We supply offices with monitors and micro PCs. We want a desk stand that carries one of each and lets people set the screen to suit themselves; monitor and PC are sold apart from it.

1. Monitors weigh 2.2 to 5.7 kg. The largest is 538 x 310 mm, with its fixing centre 149 mm below the top edge. It is 32 mm thick in the middle, 20 mm at 132 mm above that centre and 10 mm at the edge. The weight acts 4 to 11 mm in front of the fixing face.
2. The fixing face has VESA 100 x 100 mm holes (M4) and lies in a 125.6 mm square recess, 15 mm deep. Two pockets in its upper edge (14.4 mm wide, 60 mm apart) and a sprung latch in its lower edge allow fitting without tools. Plain VESA screws must work too.
3. The PC is 182 x 178 x 36 mm and weighs 1.3 kg. It has an M3 thread and a security slot in its rear end. Both ends need air and access.
4. The screen moves up and down by at least 110 mm, tilts 3 degrees forward and 18 back, swivels 40 degrees each way and turns to portrait either way.
5. All this is done by hand, with 40 N at most for height. The screen stays where it is left and the base stays on the desk. Life is 10,000 height changes.
6. It must not tip on a 10 degree slope at any setting.
7. The stand takes at most 320 x 260 mm of desk, PC included, and weighs under 4.5 kg.
8. One person can carry the complete set by the stand, which bears three times that weight.
9. Cables pass through the stand, with plugs up to 40 mm across.
10. It ships in two parts that the user joins without tools.
11. We need 100,000 a year, at a middle price. The maker presses sheet metal and moulds plastics, has no welding line and assembles by hand.

## Design

**A load that changes by more than double**

Height is the hardest need, so I start there. The monitor weighs 22 to 56 N, and I allow 7.5 N for the parts that move with it. The lift therefore carries 29 to 63 N and must stay put anywhere, with 40 N at the hand.

Friction alone would have to hold 63 N, and raising the heaviest screen would then take 126 N. A coil spring set to the middle load, 46 N, could vary by only 6 N over the travel. At 3 N off the middle it is up to 20 N off the load, friction must match that, and the hand already needs 40 N. Over 110 mm that is 0.055 N/mm, so the spring would be stretched by 46 / 0.055 = 840 mm, more than the column's height. I choose a constant-force strip spring of 46 N. Its tail is screwed to the top of the column and its coil rides on a drum in the carriage. Four strips of 32 x 0.16 mm are wound together. If one cracks, the other three still pull 34 N and, with the friction below, hold a monitor of up to 48 N; a heavier one sinks, and how fast must be tried before release.

The spring is at most 17 N off the load. Two sprung acetal shoes rub on the column and, with the slide pads, are set to 21 N by one screw. The hand then needs 21 + 17 = 38 N.

The PC must not ride with the screen. With or without it, the load would run from 29 to 76 N, half that range is 23.5 N, and the hand would need at least 47 N. So the PC hangs on the fixed column.

**One pressing as column and rail**

An extruded column would need every hole machined. A 2 mm steel channel, 79 x 18 mm with 11 mm lips, gets its rails, holes and thread collars in one progressive die. The carriage's acetal pads, 84 mm long, run inside it between web and lips. One pad is seated on washers and the other presses it onto its rail with 49 N, which takes out the rock.

Below the carriage, the weakest section is at the 51.6 mm cable hole. The heaviest monitor bends it with 56 N x 91 mm = 5.1 N m, and the section left has about 7,200 mm4, so the stress is about 7 MPa. The thread collars and the rails need the 2 mm more than strength does.

**Tilting with a lighter push**

The tilt axis stands 32 mm behind the fixing face, so the monitor pulls forward with 0.8 to 2.4 N m. Friction alone would have to hold 2.4 N m, and tilting back would take 4.8 N m, or 31 N at the top edge. I estimate that about 20 N there lifts the front feet. Two torsion springs therefore bear 1.45 N m in mid-travel. At full tilt back this falls to 1.2 N m and leaves 1.2 N m for friction, which I set to 1.5 N m. The push is then about 2.7 N m / 0.157 m = 17 N.

Five disc springs in series press two bronze washers. Both washers and the shaft are keyed to the tilt bracket, so tilting doesn't turn the nut.

The axis is 25.5 mm ahead of the column's face. With the largest monitor lowered and tilted back 21 degrees, its back clears the column by 5 mm.

For portrait, the mounting plate turns between two washers on a shouldered shaft. The shoulder's length sets one disc spring to 580 N, so nobody has to adjust it. The plate is 3 mm steel with the VESA holes, two upper tabs for the pockets and a lower one for the latch. A square cover in two halves pulls off to bare the holes for plain screws.

**A low base with its weight forward**

A single swivel bolt with a 20 mm washer would meet the monitor's 4 N m at a 10 mm radius, which is 400 N on its edge. I use a 117 mm cast disc on a 92 mm acetal ring, held down by a retainer and a wave spring. A lug in a curved slot stops it at 45 degrees each way.

The ballast is a 3 mm steel plate of 271 x 205 mm, about 1.2 kg. Its centre lies 34 mm ahead of the swivel axis, because the screen does too; 5 mm further ahead, the swivelled stand would take 262 mm of the desk's depth. The feet sit near its corners.

The column plugs in between two jaws on the disc, and one captive M6 thumb screw pulls it down. The tall jaw fits only between the channel's lips, so the column can't go on backwards.

**PC, cables and carrying**

A 1.2 mm steel cradle holds the PC on edge, with 1.4 mm of room above it. The PC slides in from the side until it meets a tab, where a thumb screw locks it. The tab reaches 42 mm out of the cradle, so that the PC sits at the column's middle. Hung 37 mm to one side, the PC would swing out behind the base and take the depth to about 280 mm. The tab has slots for the security lock. A PC-ABS cover leaves both ends open.

Cables go through a moulded ring that lines the hole. The column's top already stands 7 mm above the lowered screen, and a fixed handle with finger room would add to that, so the grip pulls out 45 mm on two 6 mm steel legs.

**Making it**

At 100,000 a year, tools pay for themselves:
- Shells and covers are moulded in ABS, the PC's cover and the grip in PC-ABS, with walls of 2 to 2.5 mm and draft. The silver ones are painted.
- Slide pads, brake shoes, glide rings, handle guides and the spring's drum are moulded in acetal.
- The carriage, the neck and tilt brackets and the mounting plate are S355, the other steel pressings DC01. The hinge washers are blanked from phosphor bronze. Inner bend radii are one thickness. Threads are tapped in drawn collars, because we can't weld nuts on.
- Swivel disc and foot block are die cast in A380, then tapped.
- Shafts and handle legs are cold headed, coil springs are wound from spring wire, and the tilt hinge's spacer is sawn from tube.
- Strip spring, disc springs, pins, feet, buffers and screws are bought.

Assembly goes in this order:
1. Glide rings, swivel disc, wave spring and retainer go round the ballast plate, then cap, base shell and feet.
2. The spine gets its foot block, handle guides with legs, cable ring, rear shell and the cradle with its cover.
3. The carriage is built with drum, spring, brake and pads, and slides in from the top. Then come the spring's anchor, buffers, grip and front shell.
4. The head is built and set on the bench, and four screws hold it between the carriage's ears. The plate cover clips on last.

**Against the brief**

- Monitor range and fixing: met, by latch or by four M4 screws; with the two springs named below, each stand takes only its part of the weight range.
- PC: met; both ends stay open and the lock slot is usable.
- Height travel: met, 130 mm (at least 110).
- Tilt: met, 5 degrees forward and 21 back (at least 3 and 18). A hard push on a stop can take up to 1.5 degrees of play.
- Swivel: met, 45 degrees each way (at least 40).
- Portrait: met, 90 degrees each way, but only near full height. The largest monitor's corner swings 314 mm below an axis that is 359 mm up.
- 40 N for height: missed. It is 38 N over most of the range, but I expect about 42 N when raising the heaviest screen near the top, and 47 N if the spring is 10% off. The spring must come in two strengths, 37.5 N for monitors up to 3.9 kg and 54.5 N above, and the buyer must agree to order stands by monitor weight; even 10% off, the spring is then within 8.5 + 4 + 5.5 = 18 N of the load, and the hand needs 39 N. The 4 N lost near the top is a guess, so the pull must be measured there.
- Staying where left: missed if the spring is 10% off, as it is then 17 + 4.6 = 21.6 N off the load, or 47 - 21 = 26 N near the top if weak, and friction holds 21 N; the two springs, at most 18 N off, cure this. Otherwise to be tested. Wear of 0.1 mm at the tilt washers takes off a sixth of their friction, and the nut must then be reset.
- Base stays on the desk: a miss expected with the PC off, otherwise to be tested; 17 N against about 20 N is a thin margin. With the PC off, I expect a miss when the lightest monitor is tilted forward: that takes (1.5 + 1.45 - 0.8) N m / 0.157 m = 14 N at the top edge, and I estimate that 11 N lifts the rear feet. Weaker torsion springs and less friction for the lighter monitors must be worked out.
- 10,000 height changes: to be confirmed by the spring's maker for both strengths; the rating of 13,000 is the 46 N spring's.
- 10 degree slope: to be tested; I estimate that it tips at about 16 degrees. With the heaviest monitor raised and tilted back and the PC off, the weight acts 83 mm behind the front feet and 285 mm up.
- Desk space: met, 284 x 226 mm with the PC cover and the screen straight ahead. Swivelled 45 degrees, the PC's end swings out behind the base, and the depth grows to 143 + 0.707 x (90 + 71) = 257 mm (at most 320 x 260).
- Mass: met, 3.8 kg (under 4.5).
- Carrying: to be tested at three times 105 N. The set's weight lies ahead of the handle, so it hangs with its front low.
- Plugs: met; the ring's narrowest bore is 46.8 mm, for plugs of 40 mm.
- Joining without tools: met, by the one captive thumb screw.
- No welding, hand assembly: met; parts are screwed, clipped, pressed or stuck together. Castings, headed parts and wound springs must come from outside, as the maker only presses and moulds.
- Price: not costed. Nor is it shown that 100,000 a year can be made; costs, tool output and assembly time have to be worked out first.

One danger is left. The lift has no lock, so the monitor must come off at full height. Taken off lower down, it lets the carriage rise with (46 - 7.5 - 21) N x 0.13 m = 2.3 J, which damping grease and rubber buffers have to absorb. With the 54.5 N spring, if 10% strong, it would be (60 - 7.5 - 21) N x 0.13 m = 4.1 J. The carriage could strike a hand or face, so it needs a catch that stops it when it runs up too fast, tried with no monitor on. The speed at which it catches and its place in the column have still to be worked out.

The model that follows doesn't yet have the two lift springs, the lighter monitors' weaker tilt hinge or this catch, and all three hold up its release.

design.py (build123d, millimetres) builds the pieces and their assembly, and ends with product, the parts list, where each made piece names the folder of its shop programs. Its other words: bodies: what moves as one, the first standing still; joins: how the copies of a body hold; joints: a tree, each at 0 in the pose drawn; after: joints that move first; holds_by: the pair that keeps a setting, or hand, or load; stops: copies that meet at the end of a range; springs: their two ends; order: each copy with the way it comes from, and how far; show: about six seconds of the product at work; comes_out: pulls right out; carries: the load of its use; yearly: how many are made in a year; spec: the ratings, loads, sizes and flows of such a product; turn: leaves its place by turning. Part 1 of 2:

FILE: design.py
"""Monitor stand with lift, tilt, swivel and pivot, and a cradle for a micro PC behind its column."""
from math import atan2, cos, degrees, hypot, radians, sin, sqrt, tan

from build123d import *


WALL, DRAFT = 2, 1  # mouldings
SHEET = 2  # stampings; each inner bend radius is one thickness
COLLAR_D, COLLAR_H, M4_COLLAR_H = 3 + SHEET, 1, 1.3  # drawn from the sheet, for M3 and M4 threads
PILOT, SMALL_CLEAR, M3_CLEAR, M4_CLEAR = 2.3, 3.3, 3.6, 4.5  # holes for 2.9 tapping screws, M3 and M4
LIFT, SWIVEL, PIVOT, HANDLE_STROKE = 130, 45, 90, 45
TILT, TILT_SWING = 8, 13  # 5 down to 21 up

# Base
BASE_W, BASE_D, BASE_Y, BASE_TOP, BASE_RIM, BASE_WALL = 284, 218, 34, 18, 4.5, 2.5
SKIRT_INSET, SKIRT_Z, CAP_D = 4.2, 6, 124
PLATE_Z, PLATE_T, PLATE_INSET, BORE_D = 6, 3, 6.5, 70
GLIDE_D, GLIDE_T, HUB_D, CAP_LUG = 92, 1.2, 66.4, 3.5
DISC_D, DISC_T, LUG_R, LUG_D = 117, 3, 53, 6
DISC_Z = PLATE_Z + PLATE_T + GLIDE_T
WAVE_D, WAVE_BORE, WAVE_H, RETAINER_SEAT_D, RETAINER_SEAT_H = 80, 69, 1, 9, 3
DISC_TOP, RETAINER_Z = DISC_Z + DISC_T, PLATE_Z - GLIDE_T - WAVE_H - SHEET
HUB_Z = RETAINER_Z + SHEET + RETAINER_SEAT_H
BASE_SCREWS = [(x, BASE_Y + y) for x in (-95, 95) for y in (-79, 0, 79)]
HUB_SCREWS = [(x, y) for x in (-23, 23) for y in (-14, 14)]
FEET = [(x, BASE_Y + y) for x in (-120, 120) for y in (-95, 95)]  # at the plate's edges, against tipping; thinner ones would hide under the skirt

# Column
COLUMN_W, COLUMN_TOP, SEAM_Y = 106, 385, -23
REAR_SIDE, REAR_RISE, FRONT_SIDE, FRONT_RISE = 5, 4, 13, 6
PANEL_W, PANEL_Z, PANEL_SIDE, PANEL_RISE = 101, 176, 17.5, 9  # its rise clears the lift spring
RING_D, RING_Z = 51, 97
SPINE_W, SPINE_D, SPINE_Y, SPINE_TOP, LIP = 79, 18, -27, 374, 11
WEB_Y, RAIL_Y = SPINE_Y + SHEET, SPINE_Y + SPINE_D / 2
FOOT_W, FOOT_H, FOOT_D, FOOT_WALL, FOOT_BOSS, FOOT_LEAD, FOOT_LEAD_D = 69, 44, 13.5, 3, 21, 9, 7.4
FOOT_SCREWS = [(-20, 11), (20, 11), (0, 33)]
BASE_SCREW_NECK, BASE_SCREW_L, FINGER_HOLE = DISC_T + FOOT_LEAD, 21, 25
# The column plugs in between two jaws (y, width, thickness, height); the tall one fits only between the spine's lips
JAWS = [(WEB_Y + FOOT_D + 1.8, SPINE_W - 2 * LIP - 1, 3.2, 14), (SPINE_Y - 1.5, 36, 2.6, 4.3)]
SHELL_SCREWS = [(x, z) for x in (-44.7, 44.7) for z in (34, 150, 280)]
REAR_SCREWS = [(x, 334) for x in (-21, 21)]
BOSS_Y = SEAM_Y + 5  # where the shells' bosses meet

# Lift: the spring's 46 N is midway between the lightest and the heaviest load, 29 and 63 N
AXIS_Y, AXIS_Z = 29, 359  # the tilt axis stands so far ahead that the monitor clears the column when lowered and tilted back
CARRIAGE_W, CARRIAGE_Y, CARRIAGE_LOW, CARRIAGE_TOP, FLANGE = 50, -22, 262, 351, 14
PAD_L, PAD_W, PAD_Z, PAD_WALL, PAD_WASHER_T = 84, 13.7, 302, 1.8, 0.8
PAD_X, PAD_TOP = CARRIAGE_W / 2 + PAD_WASHER_T, PAD_Z + PAD_L / 2
PAD_H = SPINE_W / 2 - SHEET - PAD_X
# The left pad is seated on two washers, and the right one presses it on its rail with 49 N, so the carriage has no roll
PAD_SPRING_D, PAD_SPRING_WIRE, PAD_SPRING_COILS, PAD_SPRING_FREE, PAD_SPRING_Y = 6.5, 1, 5, 14.7, -16.4
PAD_SPRING_L = PAD_WASHER_T + PAD_H - PAD_WALL
PIN_D, PIN_L, PIN_Y, PIN_PLACES = 4, 70, -15.8, (35, -35)  # ahead of the pads' middle
DRUM_D, DRUM_L, COIL_D, STRIP_W, STRIP_T, DRUM_Z, ANCHOR_Z = 20, 33.5, 24.5, 32, 4 * 0.16, 321, 355
DRUM_Y = WEB_Y + COIL_D / 2
AXLE_SEAT = PIN_D - 0.02  # reamed: the drum's axle passes the right cheek and is pressed into the left one
# The brake's screw is set until the greased lift slides at 21 N: 40 N a shoe as drawn, up to 78 N
BRAKE_Z, SHOE_X, SHOE_D, SHOE_H, SHOE_SOLE, BRIDGE_W = 280, 11, 11.4, 8.8, 1.8, 12
BRAKE_SPRING_D, BRAKE_SPRING_WIRE, BRAKE_SPRING_COILS, BRAKE_SPRING_FREE, BRAKE_SPRING_L = 8, 1.2, 4, 13.9, 11.5
BRIDGE_Y = WEB_Y + SHOE_SOLE + BRAKE_SPRING_L
BUFFER_D, BUFFER_H = 10, 7
BUFFERS = [(x, CARRIAGE_LOW - LIFT - BUFFER_D / 2) for x in (-17, 17)] + [(x, PAD_TOP + BUFFER_D / 2) for x in (-30.5, 30.5)]

# Carrying handle
GRIP_L, GRIP_W, GRIP_H, GRIP_WALL = 99, 13.6, 10, 2.4
LEG_X, LEG_Y, LEG_D, LEG_SOCKET, LEG_THREAD, LEG_HEAD = 44.5, -19.5, 6, 5, 9, (9, 2.6)
GRIP_SEAT_W, GRIP_SEAT_D, FINGER_NOTCH = GRIP_L + 1.2, LEG_Y + GRIP_W / 2 + 0.4 - SEAM_Y, 36
GUIDE_L, GUIDE_T, GUIDE_SCREW_Y, GUIDE_PITCH = 30, 4, -11, 16
GUIDE_Z, LEG_L = COLUMN_TOP - GRIP_H - GUIDE_L / 2, GUIDE_L + HANDLE_STROKE + LEG_SOCKET
GUIDE_SCREWS = [GUIDE_Z + way * GUIDE_PITCH / 2 for way in (-1, 1)]

# Head: y and z from the tilt axis, with the screen upright
BACK_Y, PLATE_COVER, HINGE_DISC = 17, 124, 92
NECK_W, NECK_BACK, NECK_UP, NECK_DOWN, NECK_SCREW_Y, EAR = CARRIAGE_W - 2 * SHEET, 19.5, 18, 21, -10.3, 5.5
NECK_SCREWS = [NECK_UP - EAR, EAR - NECK_DOWN]
WASHER_T, TILT_WASHER_D, PEG_D, PEG_H, PEG_R = 1, 20, 2.4, 0.5, 7.5
BRACKET_W, BRACKET_Y, BRACKET_UP, BRACKET_DOWN = NECK_W + 2 * (WASHER_T + SHEET), 23, 16, 29
EAR_OPEN, BRACKET_OPEN = 0.3, 0.6  # degrees: each fork is bent 0.4 wider than what goes in it, and is drawn as its screws close it
HOOD_L, HOOD_W, HOOD_UP, HOOD_DOWN = 21, 59, 22, BRACKET_DOWN + 0.8  # inside
SHAFT_D, TILT_SHAFT_L, TILT_THREAD, TILT_HEAD, SQUARE_L = 6, 67, 12, (12, 3), SHEET - 0.1
TILT_DISC, TILT_DISCS = (12.5, 6.2, 1, 1.08), 5  # outside, bore, thickness, fitted height; in series they give 0.6 mm and press with 1000 N
TORSION_WIRE, TORSION_R, TORSION_TURNS, TORSION_PITCH, TORSION_X, TORSION_LEG = 2, 6.6, 7.5, 2.1, 17.5, 11.5
TORSION_PRELOAD = 90  # degrees: the pair bears 1.45 N m once its play on the spacer is taken up, and leaves the rest to the friction
COIL_X = TORSION_X - TORSION_PITCH * TORSION_TURNS
STOP_D, STOP_Y, STOP_L, STOP_GRIP = 5, 9, 55, BRACKET_W + 0.6
SPACER_D, SPACER_WALL, SPACER_L = 10, 1.5, NECK_W - 2 * SHEET - 0.3
STOP_Z = -TORSION_R - TORSION_WIRE / 2 - STOP_D / 2
STOP_R, STOP_ANGLE = hypot(STOP_Y, STOP_Z), degrees(atan2(STOP_Z, STOP_Y))
STOP_AT = STOP_R * cos(radians(STOP_ANGLE + TILT)), STOP_R * sin(radians(STOP_ANGLE + TILT))
PIVOT_D, PIVOT_FLATS, PIVOT_KEY, PIVOT_L, PIVOT_HEAD, PIVOT_WASHER_D, PIVOT_STOP_R = 12, 6.5, (8, 1), 16, (20, 2.5), 28, 23
PIVOT_DISC = (25, 12.2, 0.7, 1)  # pressed 0.6 to 580 N; 0.1 of wear takes off 6%
MOUNT_W, MOUNT_T, DISH_W, DISH_R, DISH_H, VESA = 119, 3, 88, 6, 5, 100  # VESA MIS-D 100
PIVOT_SHOULDER = 2 * WASHER_T + MOUNT_T + PIVOT_DISC[3]
TAB_W, TAB_X, TAB_TOP = 14, 30, 67  # quick release
DISH_Y = BRACKET_Y + WASHER_T
MOUNT_Y = DISH_Y + MOUNT_T + DISH_H
HOOK_R, HOOK_W, BARB = HINGE_DISC / 2 + 0.6, 6, 0.8
COVER_SEAM = Plane((0, 0.05, 0), z_dir=(0, 1, -0.04))  # between the plate cover's halves
HOOD_SCREWS = [(x, -PIVOT_STOP_R) for x in (-12, 12)]

# Cradle
PC_L, PC_T, PC_H, PC_X, PC_Y, PC_Z, PC_PLAY = 178, 36, 182, 89, -50.7, 285, 0.7
COVER_Z, COVER_SIDE, COVER_RISE, COVER_WALL = 184.5, 49, 5.5, 2.5
CRADLE_T, CRADLE_W, CRADLE_LIP_W, CRADLE_LIP, SEAT_D, SEAT_H, STANDOFF_D = 1.2, 97, 56, 20, 9, 2.5, 4.2
CRADLE_Y, CRADLE_Z, CRADLE_H = PC_Y - PC_T / 2 - PC_PLAY - CRADLE_T, PC_Z + PC_PLAY, PC_H + 2 * (PC_PLAY + CRADLE_T)
COVER_Y, CRADLE_D = SEAM_Y - REAR_SIDE, SPINE_Y - CRADLE_Y
OPENING_H, OPENING_D = CRADLE_H + 3, COVER_Y - CRADLE_Y + 0.4
CRADLE_SCREWS = [(x, CRADLE_Z + z) for x in (-20.5, 20.5) for z in (-81, 81)]
COVER_SCREWS = [(x, z) for x in (-18, 18) for z in (-62, 62)]
MOUTH_H, MOUTH_D, MOUTH_LEAD = CRADLE_H - 2 * CRADLE_T + 0.4, COVER_Y - CRADLE_Y - CRADLE_T, 2
THUMB_Y, THUMB_Z, PC_TAB_W, PC_TAB_L, LOCK_Z = -58.5, 235, 42, 20, 16

# Monitor
SCREEN_W, SCREEN_UP, SCREEN_DOWN, SCREEN_Y, BEZEL = 538, 149, 161, 49, 10


class Post(BasePartObject):
    """A round that is d across at z0 and narrows toward z1."""

    def __init__(self, d, z0, z1, draft=DRAFT, mode=Mode.ADD):
        high, plane = abs(z1 - z0), Plane((0, 0, z0), (1, 0, 0), (0, 0, z1 - z0))
        solid = Solid.make_cone(d / 2, d / 2 - high * tan(radians(draft)), high, plane) if draft else Solid.make_cylinder(d / 2, high, plane)
        super().__init__(solid, mode=mode)


class Slab(BasePartObject):
    """A block with round corners that is length x width at z0 and narrows toward z1."""

    def __init__(self, length, width, r, z0, z1, draft=DRAFT, mode=Mode.ADD):
        face, way = Face.make_rect(length, width), (0, 0, abs(z1 - z0))
        face = face.fillet_2d(r, face.vertices()) if r else face
        solid = Solid.extrude_taper(face, way, draft) if draft else Solid.extrude(face, way)
        super().__init__(Plane((0, 0, z0), (1, 0, 0), (0, 0, z1 - z0)) * solid, mode=mode)


def crown_radius(width, rise):
    return (width**2 / 4 + rise**2) / (2 * rise)


def crown_height(x, side, rise, width=COLUMN_W):
    radius = crown_radius(width, rise)
    return side + rise - radius + sqrt(radius**2 - x**2)


class Crown(BasePartObject):
    """All that lies under an arch which stands side high at its edges and rise more in the middle."""

    def __init__(self, side, rise, inset=0, width=COLUMN_W, mode=Mode.INTERSECT):
        radius = crown_radius(width, rise)
        super().__init__(Solid.make_cylinder(radius - inset, 1000, Plane((0, -500, side + rise - radius), (0, 0, -1), (0, 1, 0))), mode=mode)


def crowned(bottom, top, side, rise, inset=0, width=COLUMN_W, edge=0.8):
    """The body of a column shell or cover, or with inset the room in it."""
    with BuildPart() as body:
        with Locations((0, (bottom + top) / 2)):
            Slab(width - 2 * inset, top - bottom - 2 * inset, edge + 1.3, 0, side + rise + 1)
        Crown(side, rise, inset, width)
        fillet(body.faces().sort_by(Axis.Z)[-1].edges(), edge)
    return body.part


def channel(width, depth, t, gap, length):
    """A bent C along y, its web on z = 0, with a gap between its lips."""
    with BuildPart() as bent:
        with BuildSketch(Plane.XZ):
            with Locations((0, depth / 2)):
                RectangleRounded(width, depth, 2 * t)
                RectangleRounded(width - 2 * t, depth - 2 * t, t, mode=Mode.SUBTRACT)
            with Locations((0, depth)):
                Rectangle(gap, 4 * t, mode=Mode.SUBTRACT)
        extrude(amount=length / 2, both=True)
    return bent.part


def washer(outside, bore, thick):
    with BuildPart() as ring:
        Post(outside, 0, thick, 0)
        Hole(bore / 2)
    return ring.part


def swing_slot(radius, middle, swing, pin, play=0.3):
    """Centre line and width of the arc slot in which a pin swings so far each way."""
    half = swing - degrees(play / radius)
    with BuildLine(mode=Mode.PRIVATE) as path:
        CenterArc((0, 0), radius, middle - half, 2 * half)
    return path.line.edge(), pin + 2 * play


# ---------------------------------------------------------------- base


def make_base_shell():
    under, plate_top = BASE_TOP - BASE_WALL, PLATE_Z + PLATE_T
    skirt_w, skirt_d, rib = BASE_W - 2 * SKIRT_INSET, BASE_D - 2 * SKIRT_INSET, 1.5
    with BuildPart() as shell:
        with Locations((0, BASE_Y)):
            Slab(BASE_W, BASE_D, 3.5, BASE_TOP - BASE_RIM, BASE_TOP, 1.5)
            fillet(shell.edges().group_by(Axis.Z)[-1], 0.8)
            Slab(BASE_W - 2 * BASE_WALL, BASE_D - 2 * BASE_WALL, 1.5, BASE_TOP - BASE_RIM, under, 1.5, Mode.SUBTRACT)
            Slab(skirt_w, skirt_d, 14, under, SKIRT_Z, 0.6)
            Slab(skirt_w - 2 * rib + 0.2, skirt_d - 2 * rib + 0.2, 12.6, SKIRT_Z, under, 0.6, Mode.SUBTRACT)
        with Locations(*[(x, BASE_Y) for x, _ in BASE_SCREWS[::3]]):  # ribs on the base plate
            Slab(rib, skirt_d - rib, 0, under, plate_top, 0.6)
        with Locations((0, 80), (0, BASE_SCREWS[-1][1])):
            Slab(skirt_w - rib, rib, 0, under, plate_top, 0.6)
        with Locations(*BASE_SCREWS):
            Post(6, under, plate_top)
            Post(PILOT, plate_top, under + 0.7, 0.6, Mode.SUBTRACT)
        Post(CAP_D + 1.5, under, BASE_TOP, mode=Mode.SUBTRACT)
    return shell.part


def make_base_plate():  # ballast
    with BuildPart() as plate:
        with BuildSketch():
            with Locations((0, BASE_Y)):
                RectangleRounded(BASE_W - 2 * PLATE_INSET, BASE_D - 2 * PLATE_INSET, 12)
            Circle(BORE_D / 2, mode=Mode.SUBTRACT)
            SlotArc(*swing_slot(LUG_R, 90, SWIVEL, LUG_D), mode=Mode.SUBTRACT)
            with Locations(*BASE_SCREWS):
                Circle(SMALL_CLEAR / 2, mode=Mode.SUBTRACT)
        extrude(amount=PLATE_T)
    return plate.part


def make_glide_ring():
    with BuildPart() as ring:
        Post(GLIDE_D, 0, GLIDE_T, 0)
        Post(BORE_D - 0.3, 0, -1.3, 0)
        Hole(HUB_D / 2 + 0.2)
        chamfer(ring.edges().group_by(Axis.Z)[-1].sort_by(SortBy.RADIUS)[0], 0.4)
    return ring.part


def swivel_casting():
    hub = HUB_Z - DISC_Z
    with BuildPart() as disc:
        Post(DISC_D, 0, DISC_T, 2)
        with Locations((0, DISC_D / 2 - 3)):  # flat for the gate
            Slab(14, 6, 1.5, 0, DISC_T)
        Post(HUB_D, 0, hub, 2.2)
        Post(HUB_D - 5, hub, 0, 4.5, Mode.SUBTRACT)
        with Locations(*HUB_SCREWS):
            Post(10.5, 0, hub, 4.5)
        fillet([e for e in disc.edges().filter_by_position(Axis.Z, -0.01, 0.01) if (e @ 0.5).length < HUB_D / 2 + 1], 0.6)
        with Locations((0, LUG_R)):
            Post(LUG_D + 0.1, 0, -GLIDE_T - PLATE_T, 3)
        fillet(disc.edges(Select.LAST).group_by(Axis.Z)[-1], 0.6)
        for y, wide, thick, high in JAWS:
            with Locations((0, y)):
                Slab(wide, thick, 0.8, DISC_T, DISC_T + high, 1.5)
    return disc.part


def make_swivel_disc():
    with BuildPart() as disc:
        add(swivel_casting())
        with Locations(*HUB_SCREWS):
            Hole(2, 10)  # M4
        with Locations((0, RAIL_Y)):
            Hole(3, DISC_T)  # M6, which keeps the base screw captive
    return disc.part


def make_retainer():
    root = RETAINER_SEAT_D + 2 * RETAINER_SEAT_H
    with BuildPart() as retainer:
        with BuildSketch():
            Circle(GLIDE_D / 2)
            with PolarLocations(RAIL_Y, 2, 90):  # way to the base screw, whichever way round it is fitted
                Circle(FINGER_HOLE / 2, mode=Mode.SUBTRACT)
        extrude(amount=SHEET)
        with Locations(*HUB_SCREWS):  # seats that keep the screws' heads off the desk
            Post(root, SHEET, SHEET + RETAINER_SEAT_H, 45)
            Post(root, 0, RETAINER_SEAT_H, 45, Mode.SUBTRACT)
            Hole(M4_CLEAR / 2, 10)
    return retainer.part


def make_turntable_cap():
    high = BASE_TOP - DISC_TOP
    with BuildPart() as cap:
        Post(CAP_D, 0, high)
        fillet(cap.edges().group_by(Axis.Z)[-1], 0.5)
        Post(CAP_D - 2 * WALL, 0, high - WALL, mode=Mode.SUBTRACT)
        Post(DISC_D - 4, high - WALL, 0)  # rib on the swivel disc
        Post(DISC_D - 6.2, 0, high - WALL, mode=Mode.SUBTRACT)
        with Locations((0, RAIL_Y)):
            Slab(SPINE_W + 0.6, SPINE_D + 0.6, 4, high - WALL, high, mode=Mode.SUBTRACT)
        for y, wide, thick, _ in JAWS:  # the jaws set its slot in line
            with Locations((0, y)):
                Slab(wide + 0.6, thick + 0.6, 0.8, high - WALL, high, mode=Mode.SUBTRACT)
        with PolarLocations(CAP_D / 2 + CAP_LUG - 2.5, 3, 0, 270):  # lugs under the base shell
            Slab(5, 12, 1, 0, high - BASE_WALL - 0.4)
    return cap.part


# ---------------------------------------------------------------- column


def foot_casting():
    with BuildPart() as foot:
        with Locations((0, FOOT_H / 2 - 5)):
            Slab(FOOT_W, FOOT_H + 10, 5, 0, FOOT_D, 1.5)
        split(bisect_by=Plane.XZ, keep=Keep.BOTTOM)
        with BuildPart(mode=Mode.SUBTRACT) as pocket:
            with BuildSketch(Plane.XY.offset(FOOT_WALL)) as floor:
                with Locations((0, FOOT_H / 2 + 0.3)):
                    Rectangle(FOOT_W - 2 * FOOT_WALL - 2, FOOT_H - 2 * FOOT_WALL - 2)
                Rectangle(12.4, 2 * FOOT_BOSS, mode=Mode.SUBTRACT)
                fillet(floor.vertices(), 2)
            extrude(amount=FOOT_D - FOOT_WALL)
            draft(pocket.faces().filter_by(Plane.XY, reverse=True), Plane.XY.offset(FOOT_WALL), -3)
            fillet(pocket.edges().group_by(Axis.Z)[0], 1)
        with Locations(*FOOT_SCREWS):
            Hole(M4_CLEAR / 2, FOOT_D)
    return foot.part


def make_foot_block():
    with BuildPart() as foot:
        add(foot_casting())
        with Locations(Plane.XZ * Pos(0, RAIL_Y - WEB_Y)):
            Post(FOOT_LEAD_D, 0, -FOOT_LEAD, 2.5, Mode.SUBTRACT)  # room for the loose screw as the column plugs in
            Hole(3, FOOT_BOSS + 1)  # M6
    return foot.part


SPINE_COLLARS = {-1: BUFFERS + [(0, ANCHOR_Z)], 1: REAR_SCREWS}  # on its back and on its front

def make_spine():
    lips, relief, ear = PAD_TOP - 0.5, SPINE_D - 2.5 * SHEET, GUIDE_SCREW_Y - SPINE_Y + 4.5
    with BuildPart() as spine:
        with Locations((0, (DISC_TOP + SPINE_TOP) / 2)):
            add(channel(SPINE_W, SPINE_D, SHEET, SPINE_W - 2 * LIP, SPINE_TOP - DISC_TOP))
        with Locations((0, lips, relief)):  # the lips end under the buffers
            Box(SPINE_W, SPINE_TOP, SPINE_D, align=(Align.CENTER, Align.MIN, Align.MIN), mode=Mode.SUBTRACT)
        for x in (-SPINE_W / 2, SPINE_W / 2 - SHEET):  # ears for the handle's guides
            with BuildSketch(Plane.YZ.offset(x)) as cheek:
                Polygon((lips + 3, relief), (SPINE_TOP, relief), (SPINE_TOP, ear), (lips + 3, ear), align=None)
                fillet(cheek.vertices().group_by(Axis.Y)[-1], 2)
            extrude(amount=SHEET)
        with Locations(*[side(way, SPINE_W / 2 - SHEET, z, GUIDE_SCREW_Y - SPINE_Y) for way in (-1, 1) for z in GUIDE_SCREWS]):
            Post(COLLAR_D, 0, SHEET + COLLAR_H, 0)
            Hole(1.5, SHEET + COLLAR_H)  # M3
        with Locations((0, RING_Z)):
            Hole(RING_D / 2 + 0.3, SHEET)
        for way, places in SPINE_COLLARS.items():
            with Locations(*[(x, z, SHEET if way < 0 else 0) for x, z in places]):
                Post(COLLAR_D, 0, way * (SHEET + COLLAR_H), 0)
                Hole(1.5, SHEET + COLLAR_H)  # M3
        with Locations(*[(x, DISC_TOP + z) for x, z in FOOT_SCREWS]):
            Hole(M4_CLEAR / 2, SHEET)
        with Locations(*CRADLE_SCREWS):
            Hole(M3_CLEAR / 2, SHEET)
    return spine.part


def open_below(body):
    return split(body, Plane((0, BASE_TOP + 0.4, 0), z_dir=(0, 1, -0.04)), mode=Mode.PRIVATE)

def rear_body(inset=0):
    return open_below(crowned(BASE_TOP - 10, COLUMN_TOP, REAR_SIDE, REAR_RISE, inset))


def make_rear_shell():
    web, boss = SEAM_Y - SPINE_Y, SEAM_Y - BOSS_Y
    with BuildPart() as shell:
        add(rear_body())
        add(rear_body(WALL), mode=Mode.SUBTRACT)
        for x, z in SHELL_SCREWS:
            face = crown_height(x, REAR_SIDE, REAR_RISE)
            with Locations((x, z)):
                Post(5.8, face - 1, boss, 0.6)
                Post(PILOT, boss, face - 0.7 * WALL, 0.6, Mode.SUBTRACT)
        with Locations((0, 40), (0, 160)):  # ribs on the spine
            Slab(60, 1.2, 0, REAR_SIDE + REAR_RISE - 1.6, web)
        with Locations(*REAR_SCREWS):
            Post(10.4, web + 3.6, web)
            Post(7, web + 6, web + WALL, mode=Mode.SUBTRACT)
            Hole(M3_CLEAR / 2, 20)
        for low, top in ((CRADLE_Z - CRADLE_H / 2, CRADLE_Z - CRADLE_H / 2 + CRADLE_LIP), (ANCHOR_Z - 4, CRADLE_Z + CRADLE_H / 2)):
            with Locations((0, (low + top) / 2)):  # windows for the cradle's lips
                Slab(CRADLE_LIP_W + 6, top - low + 3, 5, 0, 10, mode=Mode.SUBTRACT)
        with Locations((0, COLUMN_TOP)):  # seat of the grip
            Slab(GRIP_SEAT_W, 8, 0, 0, GRIP_W + 0.8 - GRIP_SEAT_D, mode=Mode.SUBTRACT)
        with Locations((0, RING_Z)):
            Post(RING_D + 0.5, 0, 10, mode=Mode.SUBTRACT)
    return shell.part


def front_body(inset=0):
    return open_below(crowned(BASE_TOP - 10, COLUMN_TOP, FRONT_SIDE, FRONT_RISE, inset)) + crowned(PANEL_Z, COLUMN_TOP - 1, PANEL_SIDE, PANEL_RISE, inset, PANEL_W)


def make_front_shell():
    boss, top = BOSS_Y - SEAM_Y, PANEL_SIDE + PANEL_RISE + 1
    with BuildPart() as shell:
        add(front_body())
        add(front_body(WALL), mode=Mode.SUBTRACT)
        for x, z in SHELL_SCREWS:  # screw wells
            with BuildPart():
                with Locations((x, z)):
                    Post(9.5, top, boss, 0.6)
                Crown(*((PANEL_SIDE, PANEL_RISE, 1, PANEL_W) if z > PANEL_Z else (FRONT_SIDE, FRONT_RISE, 1)))
            with Locations((x, z)):
                Post(6.6, top, boss + WALL, 0.6, Mode.SUBTRACT)
                Hole(SMALL_CLEAR / 2, 10)
        with Locations((0, BRAKE_Z)):  # way for a key to the brake's screw
            Post(5, FRONT_SIDE, top, mode=Mode.SUBTRACT)
        with GridLocations(CARRIAGE_W - SHEET, 0, 2, 1), Locations((0, AXIS_Z + (NECK_UP - NECK_DOWN - LIFT) / 2)):  # lift slots
            Slab(SHEET + 2, LIFT + NECK_UP + NECK_DOWN + 5, 1.5, FRONT_SIDE, top, mode=Mode.SUBTRACT)
        with Locations((0, COLUMN_TOP)):  # seat of the grip and finger notch
            Slab(GRIP_SEAT_W, 8, 0, 0, GRIP_SEAT_D, 3, Mode.SUBTRACT)
            Slab(FINGER_NOTCH, FINGER_NOTCH, 5, 0, top, 3, Mode.SUBTRACT)
        with Locations((0, RING_Z)):
            Post(RING_D + 0.3, 0, top, mode=Mode.SUBTRACT)
    return shell.part


def make_cable_ring():
    web, front = SEAM_Y - SPINE_Y, FRONT_SIDE + FRONT_RISE
    with BuildPart() as ring:
        Post(RING_D + 8, web, 10)  # flange between spine and rear shell
        Crown(REAR_SIDE, REAR_RISE, WALL)
        Post(RING_D, web, 10, 0.6)
        Post(RING_D, web, -front, 1)
        Post(RING_D - 3.6, 10, -front, 0.6, Mode.SUBTRACT)
        Crown(REAR_SIDE, REAR_RISE)
        with Locations(Rot(0, 180, 0)):
            Crown(FRONT_SIDE, FRONT_RISE)
    return ring.part


# ---------------------------------------------------------------- lift and handle


def make_carriage():
    low, top = CARRIAGE_LOW - AXIS_Z, CARRIAGE_TOP - AXIS_Z
    tip, hollow = AXIS_Y - CARRIAGE_Y + NECK_SCREW_Y + EAR, AXIS_Y - CARRIAGE_Y - TILT_WASHER_D / 2 - 1
    with BuildPart() as carriage:
        add(channel(CARRIAGE_W, 80, SHEET, 10, 240))
        with BuildSketch(Plane.YZ) as cheek:  # with an ear for the neck, hollowed round the tilt washer
            Polygon((low, 0), (top, 0), (top, 7), (NECK_UP, 24), (NECK_UP, tip), (10.2, tip), (5, hollow), (-5, hollow), (-10.2, tip),
                    (-NECK_DOWN, tip), (-NECK_DOWN, FLANGE), (low, FLANGE), align=None)
            fillet(cheek.vertices().filter_by_position(Axis.Y, 1, 80), 4)
        extrude(amount=CARRIAGE_W, both=True, mode=Mode.INTERSECT)
        with Locations((0, DRUM_Z - AXIS_Z)):
            Slab(DRUM_L + 0.8, COIL_D - 1, 1.5, 0, SHEET, 0, Mode.SUBTRACT)
        with Locations((0, BRAKE_Z - AXIS_Z)):
            Post(COLLAR_D, 0, SHEET + COLLAR_H, 0)
            Hole(1.5, SHEET + COLLAR_H)  # M3
            with GridLocations(2 * SHOE_X, 0, 2, 1):
                Hole(SHOE_D / 2 + 0.15, SHEET)
        for y, z, d in CARRIAGE_BORES:
            with Locations(Plane.YZ * Pos(y, z)):
                Hole(d / 2, CARRIAGE_W)
        for way, d in ((1, AXLE_SEAT), (-1, PIN_D + 0.1)):
            with Locations(side(way, CARRIAGE_W / 2, *AXLE_AT)):
                Hole(d / 2, SHEET)
    return carriage.part


AXLE_AT = DRUM_Z - AXIS_Z, DRUM_Y - CARRIAGE_Y
CARRIAGE_BORES = [*[(z, AXIS_Y + NECK_SCREW_Y - CARRIAGE_Y, M4_CLEAR) for z in NECK_SCREWS],
                  *[(PAD_Z + z - AXIS_Z, PIN_Y - CARRIAGE_Y, PIN_D + 0.1) for z in PIN_PLACES]]


def make_slide_pad():  # turned over, it serves the other side
    ceiling, sockets = PAD_H - PAD_WALL, [(PIN_Y - RAIL_Y, z) for z in PIN_PLACES]
    with BuildPart() as pad:
        Slab(PAD_W, PAD_L, 2.5, 0, PAD_H, 0.6)
        fillet(pad.edges().group_by(Axis.Z)[-1], 2.1)
        Slab(PAD_W - 2 * PAD_WALL, PAD_L - 2 * PAD_WALL, 1, 0, ceiling, 0.6, Mode.SUBTRACT)
        with Locations(*[(0, z) for _, z in sockets]):  # ribs from the pins' sockets to both walls
            Slab(PAD_W - PAD_WALL, PAD_WALL, 0, ceiling, 0, 0.6)
        with Locations(*[(x, z * PAD_L / (PAD_L - 8)) for x, z in sockets]):  # ribs that lead the buffer's blow to the pin
            Slab(3, 5, 0, ceiling, 0, 0.6)
        with Locations(*sockets):
            Post(8.2, ceiling, 0, 0.6)
            Post(PIN_D + 0.25, 0, ceiling, 0.6, Mode.SUBTRACT)
        with Locations((PAD_SPRING_Y - RAIL_Y, 0)):  # spigot for the spring
            Post(PAD_SPRING_D - 2 * PAD_SPRING_WIRE - 0.4, ceiling, ceiling - 1.5, 5)
    return pad.part


def make_pad_spring():
    return washer(PAD_SPRING_D, PAD_SPRING_D - 2 * PAD_SPRING_WIRE, PAD_SPRING_L)


def make_brake_shoe():
    with BuildPart() as shoe:
        Post(SHOE_D, 0, SHOE_H, 0.6)
        fillet(shoe.edges().group_by(Axis.Z)[-1], 0.8)
        Post(BRAKE_SPRING_D + 0.7, 0, SHOE_H - SHOE_SOLE, 0.6, Mode.SUBTRACT)
    return shoe.part


def make_brake_spring():
    return washer(BRAKE_SPRING_D, BRAKE_SPRING_D - 2 * BRAKE_SPRING_WIRE, BRAKE_SPRING_L)


def make_brake_bridge():  # the carriage's cheeks keep it from turning
    with BuildPart() as bridge:
        Slab(CARRIAGE_W - 2 * SHEET - 0.6, BRIDGE_W, 1, 0, SHEET, 0)
        Hole(M3_CLEAR / 2)
    return bridge.part


def make_spring_drum():
    with BuildPart() as drum:
        Post(DRUM_D, 0, DRUM_L / 2, 0.6)
        with Locations((DRUM_D / 2, 0)):  # flat that keeps the gate's scar off the spring
            Slab(1.6, 10, 0, DRUM_L / 2, 0, 0.6, Mode.SUBTRACT)
        Post(DRUM_D - 3.8, DRUM_L / 2, 1, 0.6, Mode.SUBTRACT)
        Post(7.4, 0, DRUM_L / 2, 0.6)
        Post(PIN_D + 0.55, DRUM_L / 2, 0, 0.6, Mode.SUBTRACT)
        mirror(about=Plane.XY)
    return drum.part


def make_lift_spring():
    tail = ANCHOR_Z - DRUM_Z + 7
    with BuildPart() as spring:
        with BuildSketch(Plane.YZ):
            Circle(COIL_D / 2)
            with Locations((0, -COIL_D / 2)):
                Rectangle(tail, STRIP_T, align=Align.MIN)
            Circle(DRUM_D / 2, mode=Mode.SUBTRACT)
        extrude(amount=STRIP_W / 2, both=True)
        with Locations((0, ANCHOR_Z - DRUM_Z)):
            Hole(M3_CLEAR / 2, COIL_D)
    return spring.part


def make_handle_grip():
    with BuildPart() as grip:
        Slab(GRIP_L, GRIP_W, 5.5, -GRIP_H, 0)
        fillet(grip.edges().group_by(Axis.Z)[-1], 1)
        Slab(2 * LEG_X, GRIP_W - 2 * GRIP_WALL, 1, -GRIP_H, -GRIP_WALL, mode=Mode.SUBTRACT)
        with GridLocations(2 * LEG_X, 0, 2, 1):  # a socket for each leg, under a well for its screw
            Post(9.6, -GRIP_WALL, -GRIP_H, 0.6)
            Post(LEG_D + 0.25, -GRIP_H, LEG_SOCKET - GRIP_H, 0.6, Mode.SUBTRACT)
            Post(6.2, 0, -GRIP_WALL, mode=Mode.SUBTRACT)
            Hole(M3_CLEAR / 2, GRIP_H)
    return grip.part


def guide_bore(beyond=0):
    with BuildPart() as bore, Locations(Plane.XZ * Pos(0, LEG_X - SPINE_W / 2)):
        Post(LEG_D + 0.85 + 2 * beyond * tan(radians(0.6)), -GUIDE_L / 2 - beyond, GUIDE_L / 2, 0.6)
    return bore.part


def make_handle_guide():  # it lies flat on the spine's side
    bore, reach = LEG_X - SPINE_W / 2, GUIDE_SCREW_Y - LEG_Y
    with BuildPart() as guide:
        with Locations((reach / 2 + 2, 0)):
            Slab(reach + 4, GUIDE_L, 1, 0, GUIDE_T, 0.6)
        Slab(2 * bore, GUIDE_L, 0, 0, 2 * bore, 0.6)
        fillet(guide.edges().group_by(Axis.Z)[-1].filter_by(Axis.Y), 4.2)
        Slab(7, 8, 1, 0, 3, 3, Mode.SUBTRACT)  # window for the rubber that holds the leg
        add(guide_bore(), mode=Mode.SUBTRACT)
        with Locations((reach, 0)), GridLocations(0, GUIDE_PITCH, 1, 2):
            Post(COLLAR_D + 0.5, 0, COLLAR_H + 0.1, mode=Mode.SUBTRACT)
            Hole(M3_CLEAR / 2, 5)
    return guide.part


def make_handle_leg():
    with BuildPart() as leg:
        Post(LEG_HEAD[0], -LEG_HEAD[1], 0, 0)
        fillet(leg.edges().filter_by(GeomType.CIRCLE), 0.4)
        Post(LEG_D, 0, LEG_L, 0)
        chamfer(leg.edges().group_by(Axis.Z)[-1], 0.3)
        Slab(10, 1.2, 0, -LEG_HEAD[1], 1.2 - LEG_HEAD[1], 0, Mode.SUBTRACT)
        with Locations((0, 0, LEG_L)):
            Hole(1.25, LEG_THREAD + 2)
            Hole(1.5, LEG_THREAD)  # M3
    return leg.part


# ---------------------------------------------------------------- head


def make_neck_bracket():  # the hinge is built on it, and four screws hold it between the carriage's ears
    with BuildPart() as neck:
        add(channel(NECK_W, 80, SHEET, 10, 80))
        with BuildSketch(Plane.YZ) as cheek:
            Polygon((-NECK_DOWN, 0), (NECK_UP, 0), (NECK_UP, 15), (6, 30), (-9, 37.5), (-NECK_DOWN, 26), align=None)
            fillet(cheek.vertices().filter_by_position(Axis.Y, 1, 80), 5)
        extrude(amount=NECK_W, both=True, mode=Mode.INTERSECT)
        with BuildSketch(Plane.YZ.shift_origin((0, 0, NECK_BACK))):
            Circle(SHAFT_D / 2 + 0.125)
            with Locations(STOP_AT[::-1]):
                Circle(STOP_D / 2 + 0.125)
        extrude(amount=NECK_W, both=True, mode=Mode.SUBTRACT)
        with Locations(*[side(way, NECK_W / 2, z, NECK_BACK + NECK_SCREW_Y) for way in (-1, 1) for z in NECK_SCREWS]):
            Post(4 + SHEET, 0, -SHEET - M4_COLLAR_H, 0)
            Hole(2, SHEET + M4_COLLAR_H)  # M4
    return neck.part


class Flatted(BasePartObject):
    """A round with the pivot shaft's two flats."""

    def __init__(self, d, z0, z1, play=0, mode=Mode.ADD):
        low, high, wide = min(z0, z1), abs(z1 - z0), PIVOT_FLATS + play
        rod = Solid.make_cylinder((d + play) / 2, high, Plane.XY.offset(low))
        super().__init__(Part() + rod & Pos(-wide / 2, -d, low) * Solid.make_box(wide, 2 * d, high), mode=mode)


def make_tilt_bracket():
    with BuildPart() as bracket:
        add(channel(BRACKET_W, 80, SHEET, 10, 80))
        with BuildSketch(Plane.YZ) as cheek:
            Polygon((-BRACKET_DOWN, 0), (BRACKET_UP, 0), (BRACKET_UP, 5), (4.5, BRACKET_Y + 20.5), (-BRACKET_DOWN, 5), align=None)
            fillet(cheek.vertices().group_by(Axis.Y)[1], 2)
            fillet(cheek.vertices().group_by(Axis.Y)[-1], TILT_WASHER_D / 2)
            with Locations((0, BRACKET_Y + PEG_R + PEG_D)):  # notch in which the tilt washer hangs by its peg, in line with the shaft
                SlotCenterToCenter(2 * PEG_D, PEG_D + 0.3, 90, mode=Mode.SUBTRACT)
            fillet(cheek.vertices().sort_by(Axis.Y)[-2:], SHEET / 2)
        extrude(amount=BRACKET_W, both=True, mode=Mode.INTERSECT)
        with BuildSketch(Plane.YZ.shift_origin((0, 0, BRACKET_Y))):
            Circle(SHAFT_D / 2 + 0.1)
            SlotArc(*swing_slot(STOP_R, -90 + STOP_ANGLE, TILT_SWING, STOP_D))
        extrude(amount=BRACKET_W, both=True, mode=Mode.SUBTRACT)
        with Locations(side(-1, BRACKET_W / 2, 0, BRACKET_Y)):  # keys for the shafts
            Slab(SHAFT_D + 0.25, SHAFT_D + 0.25, 1, 0, -SHEET, 0, Mode.SUBTRACT)
        Flatted(PIVOT_KEY[0], 0, SHEET, 0.2, Mode.SUBTRACT)
        with Locations((-TORSION_X, TORSION_R - 0.5), (TORSION_X, TORSION_R - 0.5)):
            Hole(TORSION_WIRE / 2 + 0.5, SHEET)
        with Locations((0, -PIVOT_STOP_R)):
            Hole(2.1, SHEET)
        with Locations(*HOOD_SCREWS):
            Post(COLLAR_D, 0, SHEET + COLLAR_H, 0)
            Hole(1.5, SHEET + COLLAR_H)  # M3
    return bracket.part


def make_tilt_shaft():
    with BuildPart() as shaft:
        Post(TILT_HEAD[0], 0, TILT_HEAD[1], 0)
        fillet(shaft.edges().filter_by(GeomType.CIRCLE), 0.5)
        Slab(SHAFT_D, SHAFT_D, 1, 0, -SQUARE_L, 0)
        Post(SHAFT_D - 0.02, 0, -TILT_SHAFT_L, 0)  # M6 at the tip
        chamfer(shaft.edges().group_by(Axis.Z)[0], 0.5)
    return shaft.part


def make_pivot_shaft():  # the nut draws its shoulder tight on the bracket, and the shoulder's length sets the spring
    with BuildPart() as shaft:
        Post(PIVOT_HEAD[0], 0, PIVOT_HEAD[1], 0)
        fillet(shaft.edges().filter_by(GeomType.CIRCLE), 0.5)
        Flatted(PIVOT_D, 0, -PIVOT_SHOULDER)
        Flatted(PIVOT_KEY[0], 0, -PIVOT_SHOULDER - PIVOT_KEY[1])
        Post(SHAFT_D - 0.02, 0, -PIVOT_L, 0)  # M6
        chamfer(shaft.edges().group_by(Axis.Z)[0], 0.5)
    return shaft.part


def make_tilt_washer():  # a half-sheared peg keys it to the tilt bracket, and its pit holds grease
    with BuildPart() as ring:
        add(washer(TILT_WASHER_D, SHAFT_D + 0.25, WASHER_T))
        with Locations((-PEG_R, 0)):
            Post(PEG_D, WASHER_T, WASHER_T + PEG_H, 0)
            Post(PEG_D, 0, PEG_H, 0, Mode.SUBTRACT)
    return ring.part


def make_pivot_washer():  # keyed to the shaft, so that only the mounting plate slides
    with BuildPart() as ring:
        Post(PIVOT_WASHER_D, 0, WASHER_T, 0)
        Flatted(PIVOT_D, 0, WASHER_T, 0.2, Mode.SUBTRACT)
    return ring.part


def make_tilt_spacer():
    return washer(SPACER_D, SPACER_D - 2 * SPACER_WALL, SPACER_L)


def make_right_torsion_spring():  # from the leg on the stop pin to the leg in the tilt bracket
    with BuildPart() as spring:
        with BuildLine():
            coil = Helix(TORSION_PITCH, TORSION_TURNS * TORSION_PITCH, TORSION_R)
        with BuildSketch(Plane(coil @ 0, z_dir=coil % 0)):
            Circle(TORSION_WIRE / 2)
        sweep(path=Wire([coil.edge().trim(k / 30, (k + 1) / 30) for k in range(30)]), is_frenet=True)
        for end, leg in zip(spring.faces().filter_by(GeomType.PLANE).sort_by(Axis.Z), (TORSION_LEG, BRACKET_Y)):
            extrude(end, leg, (0, -1, 0))
    return spring.part


def make_left_torsion_spring():
    return make_right_torsion_spring().mirror(Plane.XY)

def make_mounting_plate():
    with BuildPart() as plate:
        with BuildSketch() as blank:
            RectangleRounded(MOUNT_W, MOUNT_W, 4)
            with Locations((-TAB_X, TAB_TOP - 10), (TAB_X, TAB_TOP - 10), (0, 10 - PLATE_COVER / 2)):
                RectangleRounded(TAB_W, 20, 1.5)
            with GridLocations(VESA, VESA, 2, 2):
                Circle(M4_CLEAR / 2, mode=Mode.SUBTRACT)
        extrude(amount=MOUNT_T)
        Slab(DISH_W + 2 * DISH_H, DISH_W + 2 * DISH_H, DISH_R + DISH_H, MOUNT_T, MOUNT_T + DISH_H, 45)
        Slab(DISH_W + 2 * DISH_H, DISH_W + 2 * DISH_H, DISH_R + DISH_H, 0, DISH_H, 45, Mode.SUBTRACT)
        with BuildSketch():
            Circle(PIVOT_D / 2 + 0.1)
            SlotArc(*swing_slot(PIVOT_STOP_R, -90, PIVOT, 7))
            with PolarLocations(HOOK_R + 1.3, 4, 45):
                RectangleRounded(3, HOOK_W + 0.6, 0.8)
        extrude(amount=MOUNT_T + DISH_H, mode=Mode.SUBTRACT)
    return plate.part


def round_opening():
    """The room inside the plate cover's hooks, down to the ramps of their barbs."""
    with BuildPart() as opening:
        Post(2 * HOOK_R, MOUNT_Y - BACK_Y, DISH_H, 0.6)
        Post(2 * HOOK_R - 0.21, DISH_H, DISH_H - BARB, 45)
    return opening.part


def make_plate_cover():  # one of two halves, which unclip to bare the VESA holes
    high, catch = MOUNT_Y - BACK_Y, DISH_H - BARB - 0.2
    with BuildPart() as cover:
        Slab(PLATE_COVER, PLATE_COVER, 2.5, 0, high)
        fillet(cover.edges().group_by(Axis.Z)[-1], 0.5)
        Slab(PLATE_COVER - 2 * WALL, PLATE_COVER - 2 * WALL, 1, 0, high - WALL, mode=Mode.SUBTRACT)
        with PolarLocations(PLATE_COVER / 2 - 4, 4), GridLocations(0, 28, 1, 4):  # ribs on the plate
            Slab(6, 1.3, 0, high - WALL, MOUNT_T, 0.6)
        with BuildPart():  # snap hooks
            with BuildSketch(Plane.XZ):
                Polygon((HOOK_R - BARB, catch), (HOOK_R + 0.1, catch - 2), (HOOK_R + 1, catch - 2), (HOOK_R + 1.2, high - WALL), (HOOK_R - BARB, high - WALL), align=None)
            revolve()
            with PolarLocations(HOOK_R, 4, 45):
                Slab(8, HOOK_W, 0, high - WALL, 0, mode=Mode.INTERSECT)
        add(round_opening(), mode=Mode.SUBTRACT)
        with Locations((-TAB_X, PLATE_COVER / 2), (TAB_X, PLATE_COVER / 2)):
            Slab(TAB_W + 1.5, 6, 0, 0, MOUNT_T + 0.3, 5, Mode.SUBTRACT)
        with Locations((0, PLATE_COVER / 2)):  # way for the monitor's latch in the lower half
            Slab(TAB_W + 3, 6, 0, 0, MOUNT_T + 4.5, 5, Mode.SUBTRACT)
        split(bisect_by=COVER_SEAM)
    return cover.part

def make_hinge_cover():
    web = BACK_Y - BRACKET_Y + SHEET
    with BuildPart() as cover:
        Post(HINGE_DISC, -WALL, 0)
        fillet(cover.edges().group_by(Axis.Z)[-1], 0.5)
        with Locations((0, (HOOD_UP - HOOD_DOWN) / 2)):  # hood over the hinge
            Slab(HOOD_W + 4.4, HOOD_UP + HOOD_DOWN + 4.4, 3, 0, HOOD_L, 0.6)
            Slab(HOOD_W, HOOD_UP + HOOD_DOWN, 1, HOOD_L, -WALL, 0.6, Mode.SUBTRACT)
        with Locations(*[(x, z - 1.5) for x, z in HOOD_SCREWS]):
            Slab(10, 13, 3, 0, web)
        with Locations(*HOOD_SCREWS):
            Post(COLLAR_D + 0.5, web, web + COLLAR_H + 0.2, mode=Mode.SUBTRACT)
            Post(M3_CLEAR, web, 0, mode=Mode.SUBTRACT)
        with BuildSketch(Plane.YZ) as notch:  # room for the tilt shaft and stop pin
            Polygon((-16.5, 2.5), (8, 2.5), (9.5, HOOD_L + 1), (-18, HOOD_L + 1), align=None)
            fillet(notch.vertices().group_by(Axis.Y)[0], 3)
        extrude(amount=HINGE_DISC / 2, both=True, mode=Mode.SUBTRACT)
    return cover.part


# ---------------------------------------------------------------- cradle


def make_cradle():
    t, tab = CRADLE_T, THUMB_Z - CRADLE_Z
    with BuildPart() as cradle:
        add(channel(CRADLE_H, CRADLE_D, t, CRADLE_H - 2 * CRADLE_LIP, CRADLE_W), rotation=(0, 0, 90))
        with BuildSketch(Plane.XZ) as plan:
            shoulder = COVER_Y - REAR_RISE - 0.5 - CRADLE_Y
            Rectangle(CRADLE_W, shoulder, align=(Align.CENTER, Align.MIN))
            Rectangle(CRADLE_LIP_W, CRADLE_D, align=(Align.CENTER, Align.MIN))
            fillet(plan.vertices().group_by(Axis.Y)[1], 1.5)
        extrude(amount=CRADLE_H, both=True, mode=Mode.INTERSECT)
        with BuildPart():  # tab behind the PC
            with Locations((0, tab)):
                add(channel(2 * (PC_X + t), 2 * PC_TAB_L, t, 10, PC_TAB_W))
            Box(PC_X + t, CRADLE_H, PC_TAB_L, align=(Align.MAX, Align.CENTER, Align.MIN), mode=Mode.INTERSECT)
            with Locations(Plane.YZ.offset(-PC_X) * Pos(tab, THUMB_Y - CRADLE_Y)):
                Hole(2, 2 * t)
                for z, long in ((-LOCK_Z, 7), (LOCK_Z, 10)):  # 3 x 7 security slot over the PC's own, and a slot for its padlock eye
                    with Locations((z, 0)):
                        Slab(3, long, 0.8, 0, -2 * t, 0, Mode.SUBTRACT)
        with Locations(*COVER_SCREWS):
            Post(SEAT_D + 2 * SEAT_H, 0, -SEAT_H, 45)
            Post(SEAT_D + 2 * SEAT_H, t, t - SEAT_H, 45, Mode.SUBTRACT)
            Hole(SMALL_CLEAR / 2, 5)
        with Locations(*[(x, z - CRADLE_Z, CRADLE_D) for x, z in CRADLE_SCREWS]):
            Hole(STANDOFF_D / 2, 2 * t)
    return cradle.part


def cover_body(inset=0):
    return crowned(COVER_Z - CRADLE_Z, COLUMN_TOP - CRADLE_Z, COVER_SIDE, COVER_RISE, inset, edge=0.8 if inset else 1.5)


def cover_openings():
    """On the left a mouth as large as the cradle's inside, with a lead-in for the PC; on the right the way to its ports."""
    throat, draft = COLUMN_W / 2 - MOUTH_LEAD, 2.2
    wide = MOUTH_H / 2 + MOUTH_D * tan(radians(draft))
    with BuildPart() as openings:
        with BuildSketch(Plane.YZ.offset(-throat)) as mouth:
            Polygon((-wide, 0), (wide, 0), (MOUTH_H / 2, MOUTH_D), (-MOUTH_H / 2, MOUTH_D), align=None)
        extrude(amount=6)
        extrude(Plane.YZ.offset(-throat) * mouth.sketch_local, amount=-4.5, taper=-50)
        with Locations((COLUMN_W / 2, 0)):
            Slab(12, OPENING_H, 0, 0, OPENING_D, draft)
    return openings.part


def make_outer_cover():
    seat = COVER_Y - CRADLE_Y + SEAT_H
    with BuildPart() as cover:
        add(cover_body())
        with Locations((-6, COVER_Z - CRADLE_Z - 1)):  # catch for the optional cable hood: a fixed lug
            Slab(3.5, 7, 1.5, 0, COVER_SIDE - 2)
        add(cover_body(COVER_WALL), mode=Mode.SUBTRACT)
        Crown(0, REAR_RISE, -0.1, mode=Mode.SUBTRACT)
        add(cover_openings(), mode=Mode.SUBTRACT)
        for x, z in COVER_SCREWS:
            inside = crown_height(x, COVER_SIDE, COVER_RISE) - COVER_WALL
            with Locations((x, z)):
                Post(5.8, inside + 1, seat)
                Post(PILOT, seat, inside + 1.1, 0.6, Mode.SUBTRACT)
    return cover.part


# ---------------------------------------------------------------- what the stand holds, and standard parts


def make_monitor():
    back, floor, recess = SCREEN_Y - BACK_Y, SCREEN_Y - MOUNT_Y, PLATE_COVER + 1.6
    latch = -PLATE_COVER / 2 - 0.2
    with BuildPart() as monitor:
        for z, width, up, down, r in ((BEZEL, SCREEN_W, SCREEN_UP, SCREEN_DOWN, 3), (20, 490, 132, 160, 14), (28, 380, 104, 158, 34), (back, 190, 70, 156, 20)):
            with BuildSketch(Plane.XY.offset(z)), Locations((0, (up - down) / 2)):
                RectangleRounded(width, up + down, r)
        loft()
        with Locations((0, (SCREEN_UP - SCREEN_DOWN) / 2)):
            Slab(SCREEN_W, SCREEN_UP + SCREEN_DOWN, 3, 0, BEZEL, 0)
            Slab(SCREEN_W - 11, SCREEN_UP + SCREEN_DOWN - 14, 0, 0, 0.5, 0, Mode.SUBTRACT)
        with Locations((0, 74 - SCREEN_DOWN)):  # seam of the lower cover
            Slab(SCREEN_W + 2, 0.8, 0, BEZEL, back + 1, 0, Mode.SUBTRACT)
        with Locations((0, -SCREEN_DOWN)):  # socket bay
            Slab(372, 148, 4, back + 1, BEZEL + 6, 5, Mode.SUBTRACT)
        with Locations((246, -124)):  # USB pod
            Slab(36, 46, 2, BEZEL, back - 1)
        with Locations((-200, -98)):  # lock slot
            Slab(3, 7, 1, back, 20, 0, Mode.SUBTRACT)
        with Locations((0, -0.2)):  # quick-release recess, with two pockets and a latch
            Slab(recess, recess, 3, floor, back, 0, Mode.SUBTRACT)
        with Locations((-TAB_X, TAB_TOP - 4), (TAB_X, TAB_TOP - 4)):
            Slab(TAB_W + 0.4, 8, 0, floor - 1.5, floor + MOUNT_T + 0.2, 0, Mode.SUBTRACT)
        with Locations((0, latch - 1)):
            Slab(16, 8, 0, 5, back, 0, Mode.SUBTRACT)
        with BuildSketch(Plane.YZ):
            catch = floor + MOUNT_T + 0.2
            Polygon((latch - 2, 5), (latch, 5), (latch, catch), (latch + 0.8, catch), (latch - 0.5, catch + 3.5), (latch - 2, catch + 3.5), align=None)
        extrude(amount=6, both=True)
    return monitor.part


def make_micro_pc():
    front = Plane((-PC_L, 0, 0), (0, -1, 0), (-1, 0, 0))
    with BuildPart() as pc:
        Box(PC_L, PC_T, PC_H, align=(Align.MAX, Align.CENTER, Align.CENTER))
        fillet(pc.edges(), 1.5)
        with BuildSketch(front.offset(-6)):  # seam of the bezel
            Rectangle(PC_T, PC_H)
            RectangleRounded(PC_T - 1, PC_H - 1, 1, mode=Mode.SUBTRACT)
        extrude(amount=-0.6, mode=Mode.SUBTRACT)
        with BuildSketch(front):
            grille = [(12.6 - 4.2 * i, -84 + 4.2 * k) for i in range(7) for k in range(41) if (i + k) % 2 and (i < 2 or k < 12)]
            with Locations(*grille):
                Rectangle(4.2, 4.2, 45)
            with Locations((-7, 80)):  # power button
                Circle(6.5)
                Circle(5.7, mode=Mode.SUBTRACT)
            with Locations((-7, 55), (-7, 44)):  # audio jacks
                Circle(2.2)
            with Locations((-7, 25)):  # USB-C
                SlotOverall(9, 3.4, 90)
            with Locations((-7, 5), (-7, -13)):  # USB-A
                Rectangle(5.5, 13)
        extrude(amount=-3, mode=Mode.SUBTRACT)
        with BuildSketch(front):  # seams round the smooth panels of the button and the ports
            with Locations((-7.5, 27.5)):
                Rectangle(21, 127)
            for z, high in ((80.6, 20.8), (17, 105)):
                with Locations((-7.8, z)):
                    Rectangle(20.4, high, mode=Mode.SUBTRACT)
        extrude(amount=-0.5, mode=Mode.SUBTRACT)
        with Locations(Plane.YZ * Pos(THUMB_Y - PC_Y, THUMB_Z - PC_Z)):
            Hole(1.5, 9)  # M3
            with Locations((0, -LOCK_Z)):  # security slot
                Slab(7, 3, 0.8, 0, -5, 0, Mode.SUBTRACT)
        with BuildSketch(Plane.XY.offset(THUMB_Z - PC_Z + LOCK_Z)), Locations((0, THUMB_Y - PC_Y)):  # padlock eye
            RectangleRounded(20, 8, 3)
            with Locations((6, 0)):
                Circle(2.3, mode=Mode.SUBTRACT)
        extrude(amount=0.5, both=True)
    return pc.part


def disc_spring(outside, bore, thick, high):
    with BuildPart() as spring:
        with BuildSketch(Plane.XZ):
            Polygon((bore / 2, high - thick), (outside / 2, 0), (outside / 2, thick), (bore / 2, high), align=None)
        revolve()
    return spring.part


def make_base_screw():
    with BuildPart() as part:
        Post(20, 0, 4.5, 0)
        fillet(part.edges().group_by(Axis.Z)[-1], 1)
        add(Pos(Z=2.5) * washer(15, 14.4, 2), mode=Mode.SUBTRACT)
        Post(4.6, 0, -BASE_SCREW_NECK, 0)
        Post(6, -BASE_SCREW_NECK, -BASE_SCREW_L, 0)  # M6
    return part.part
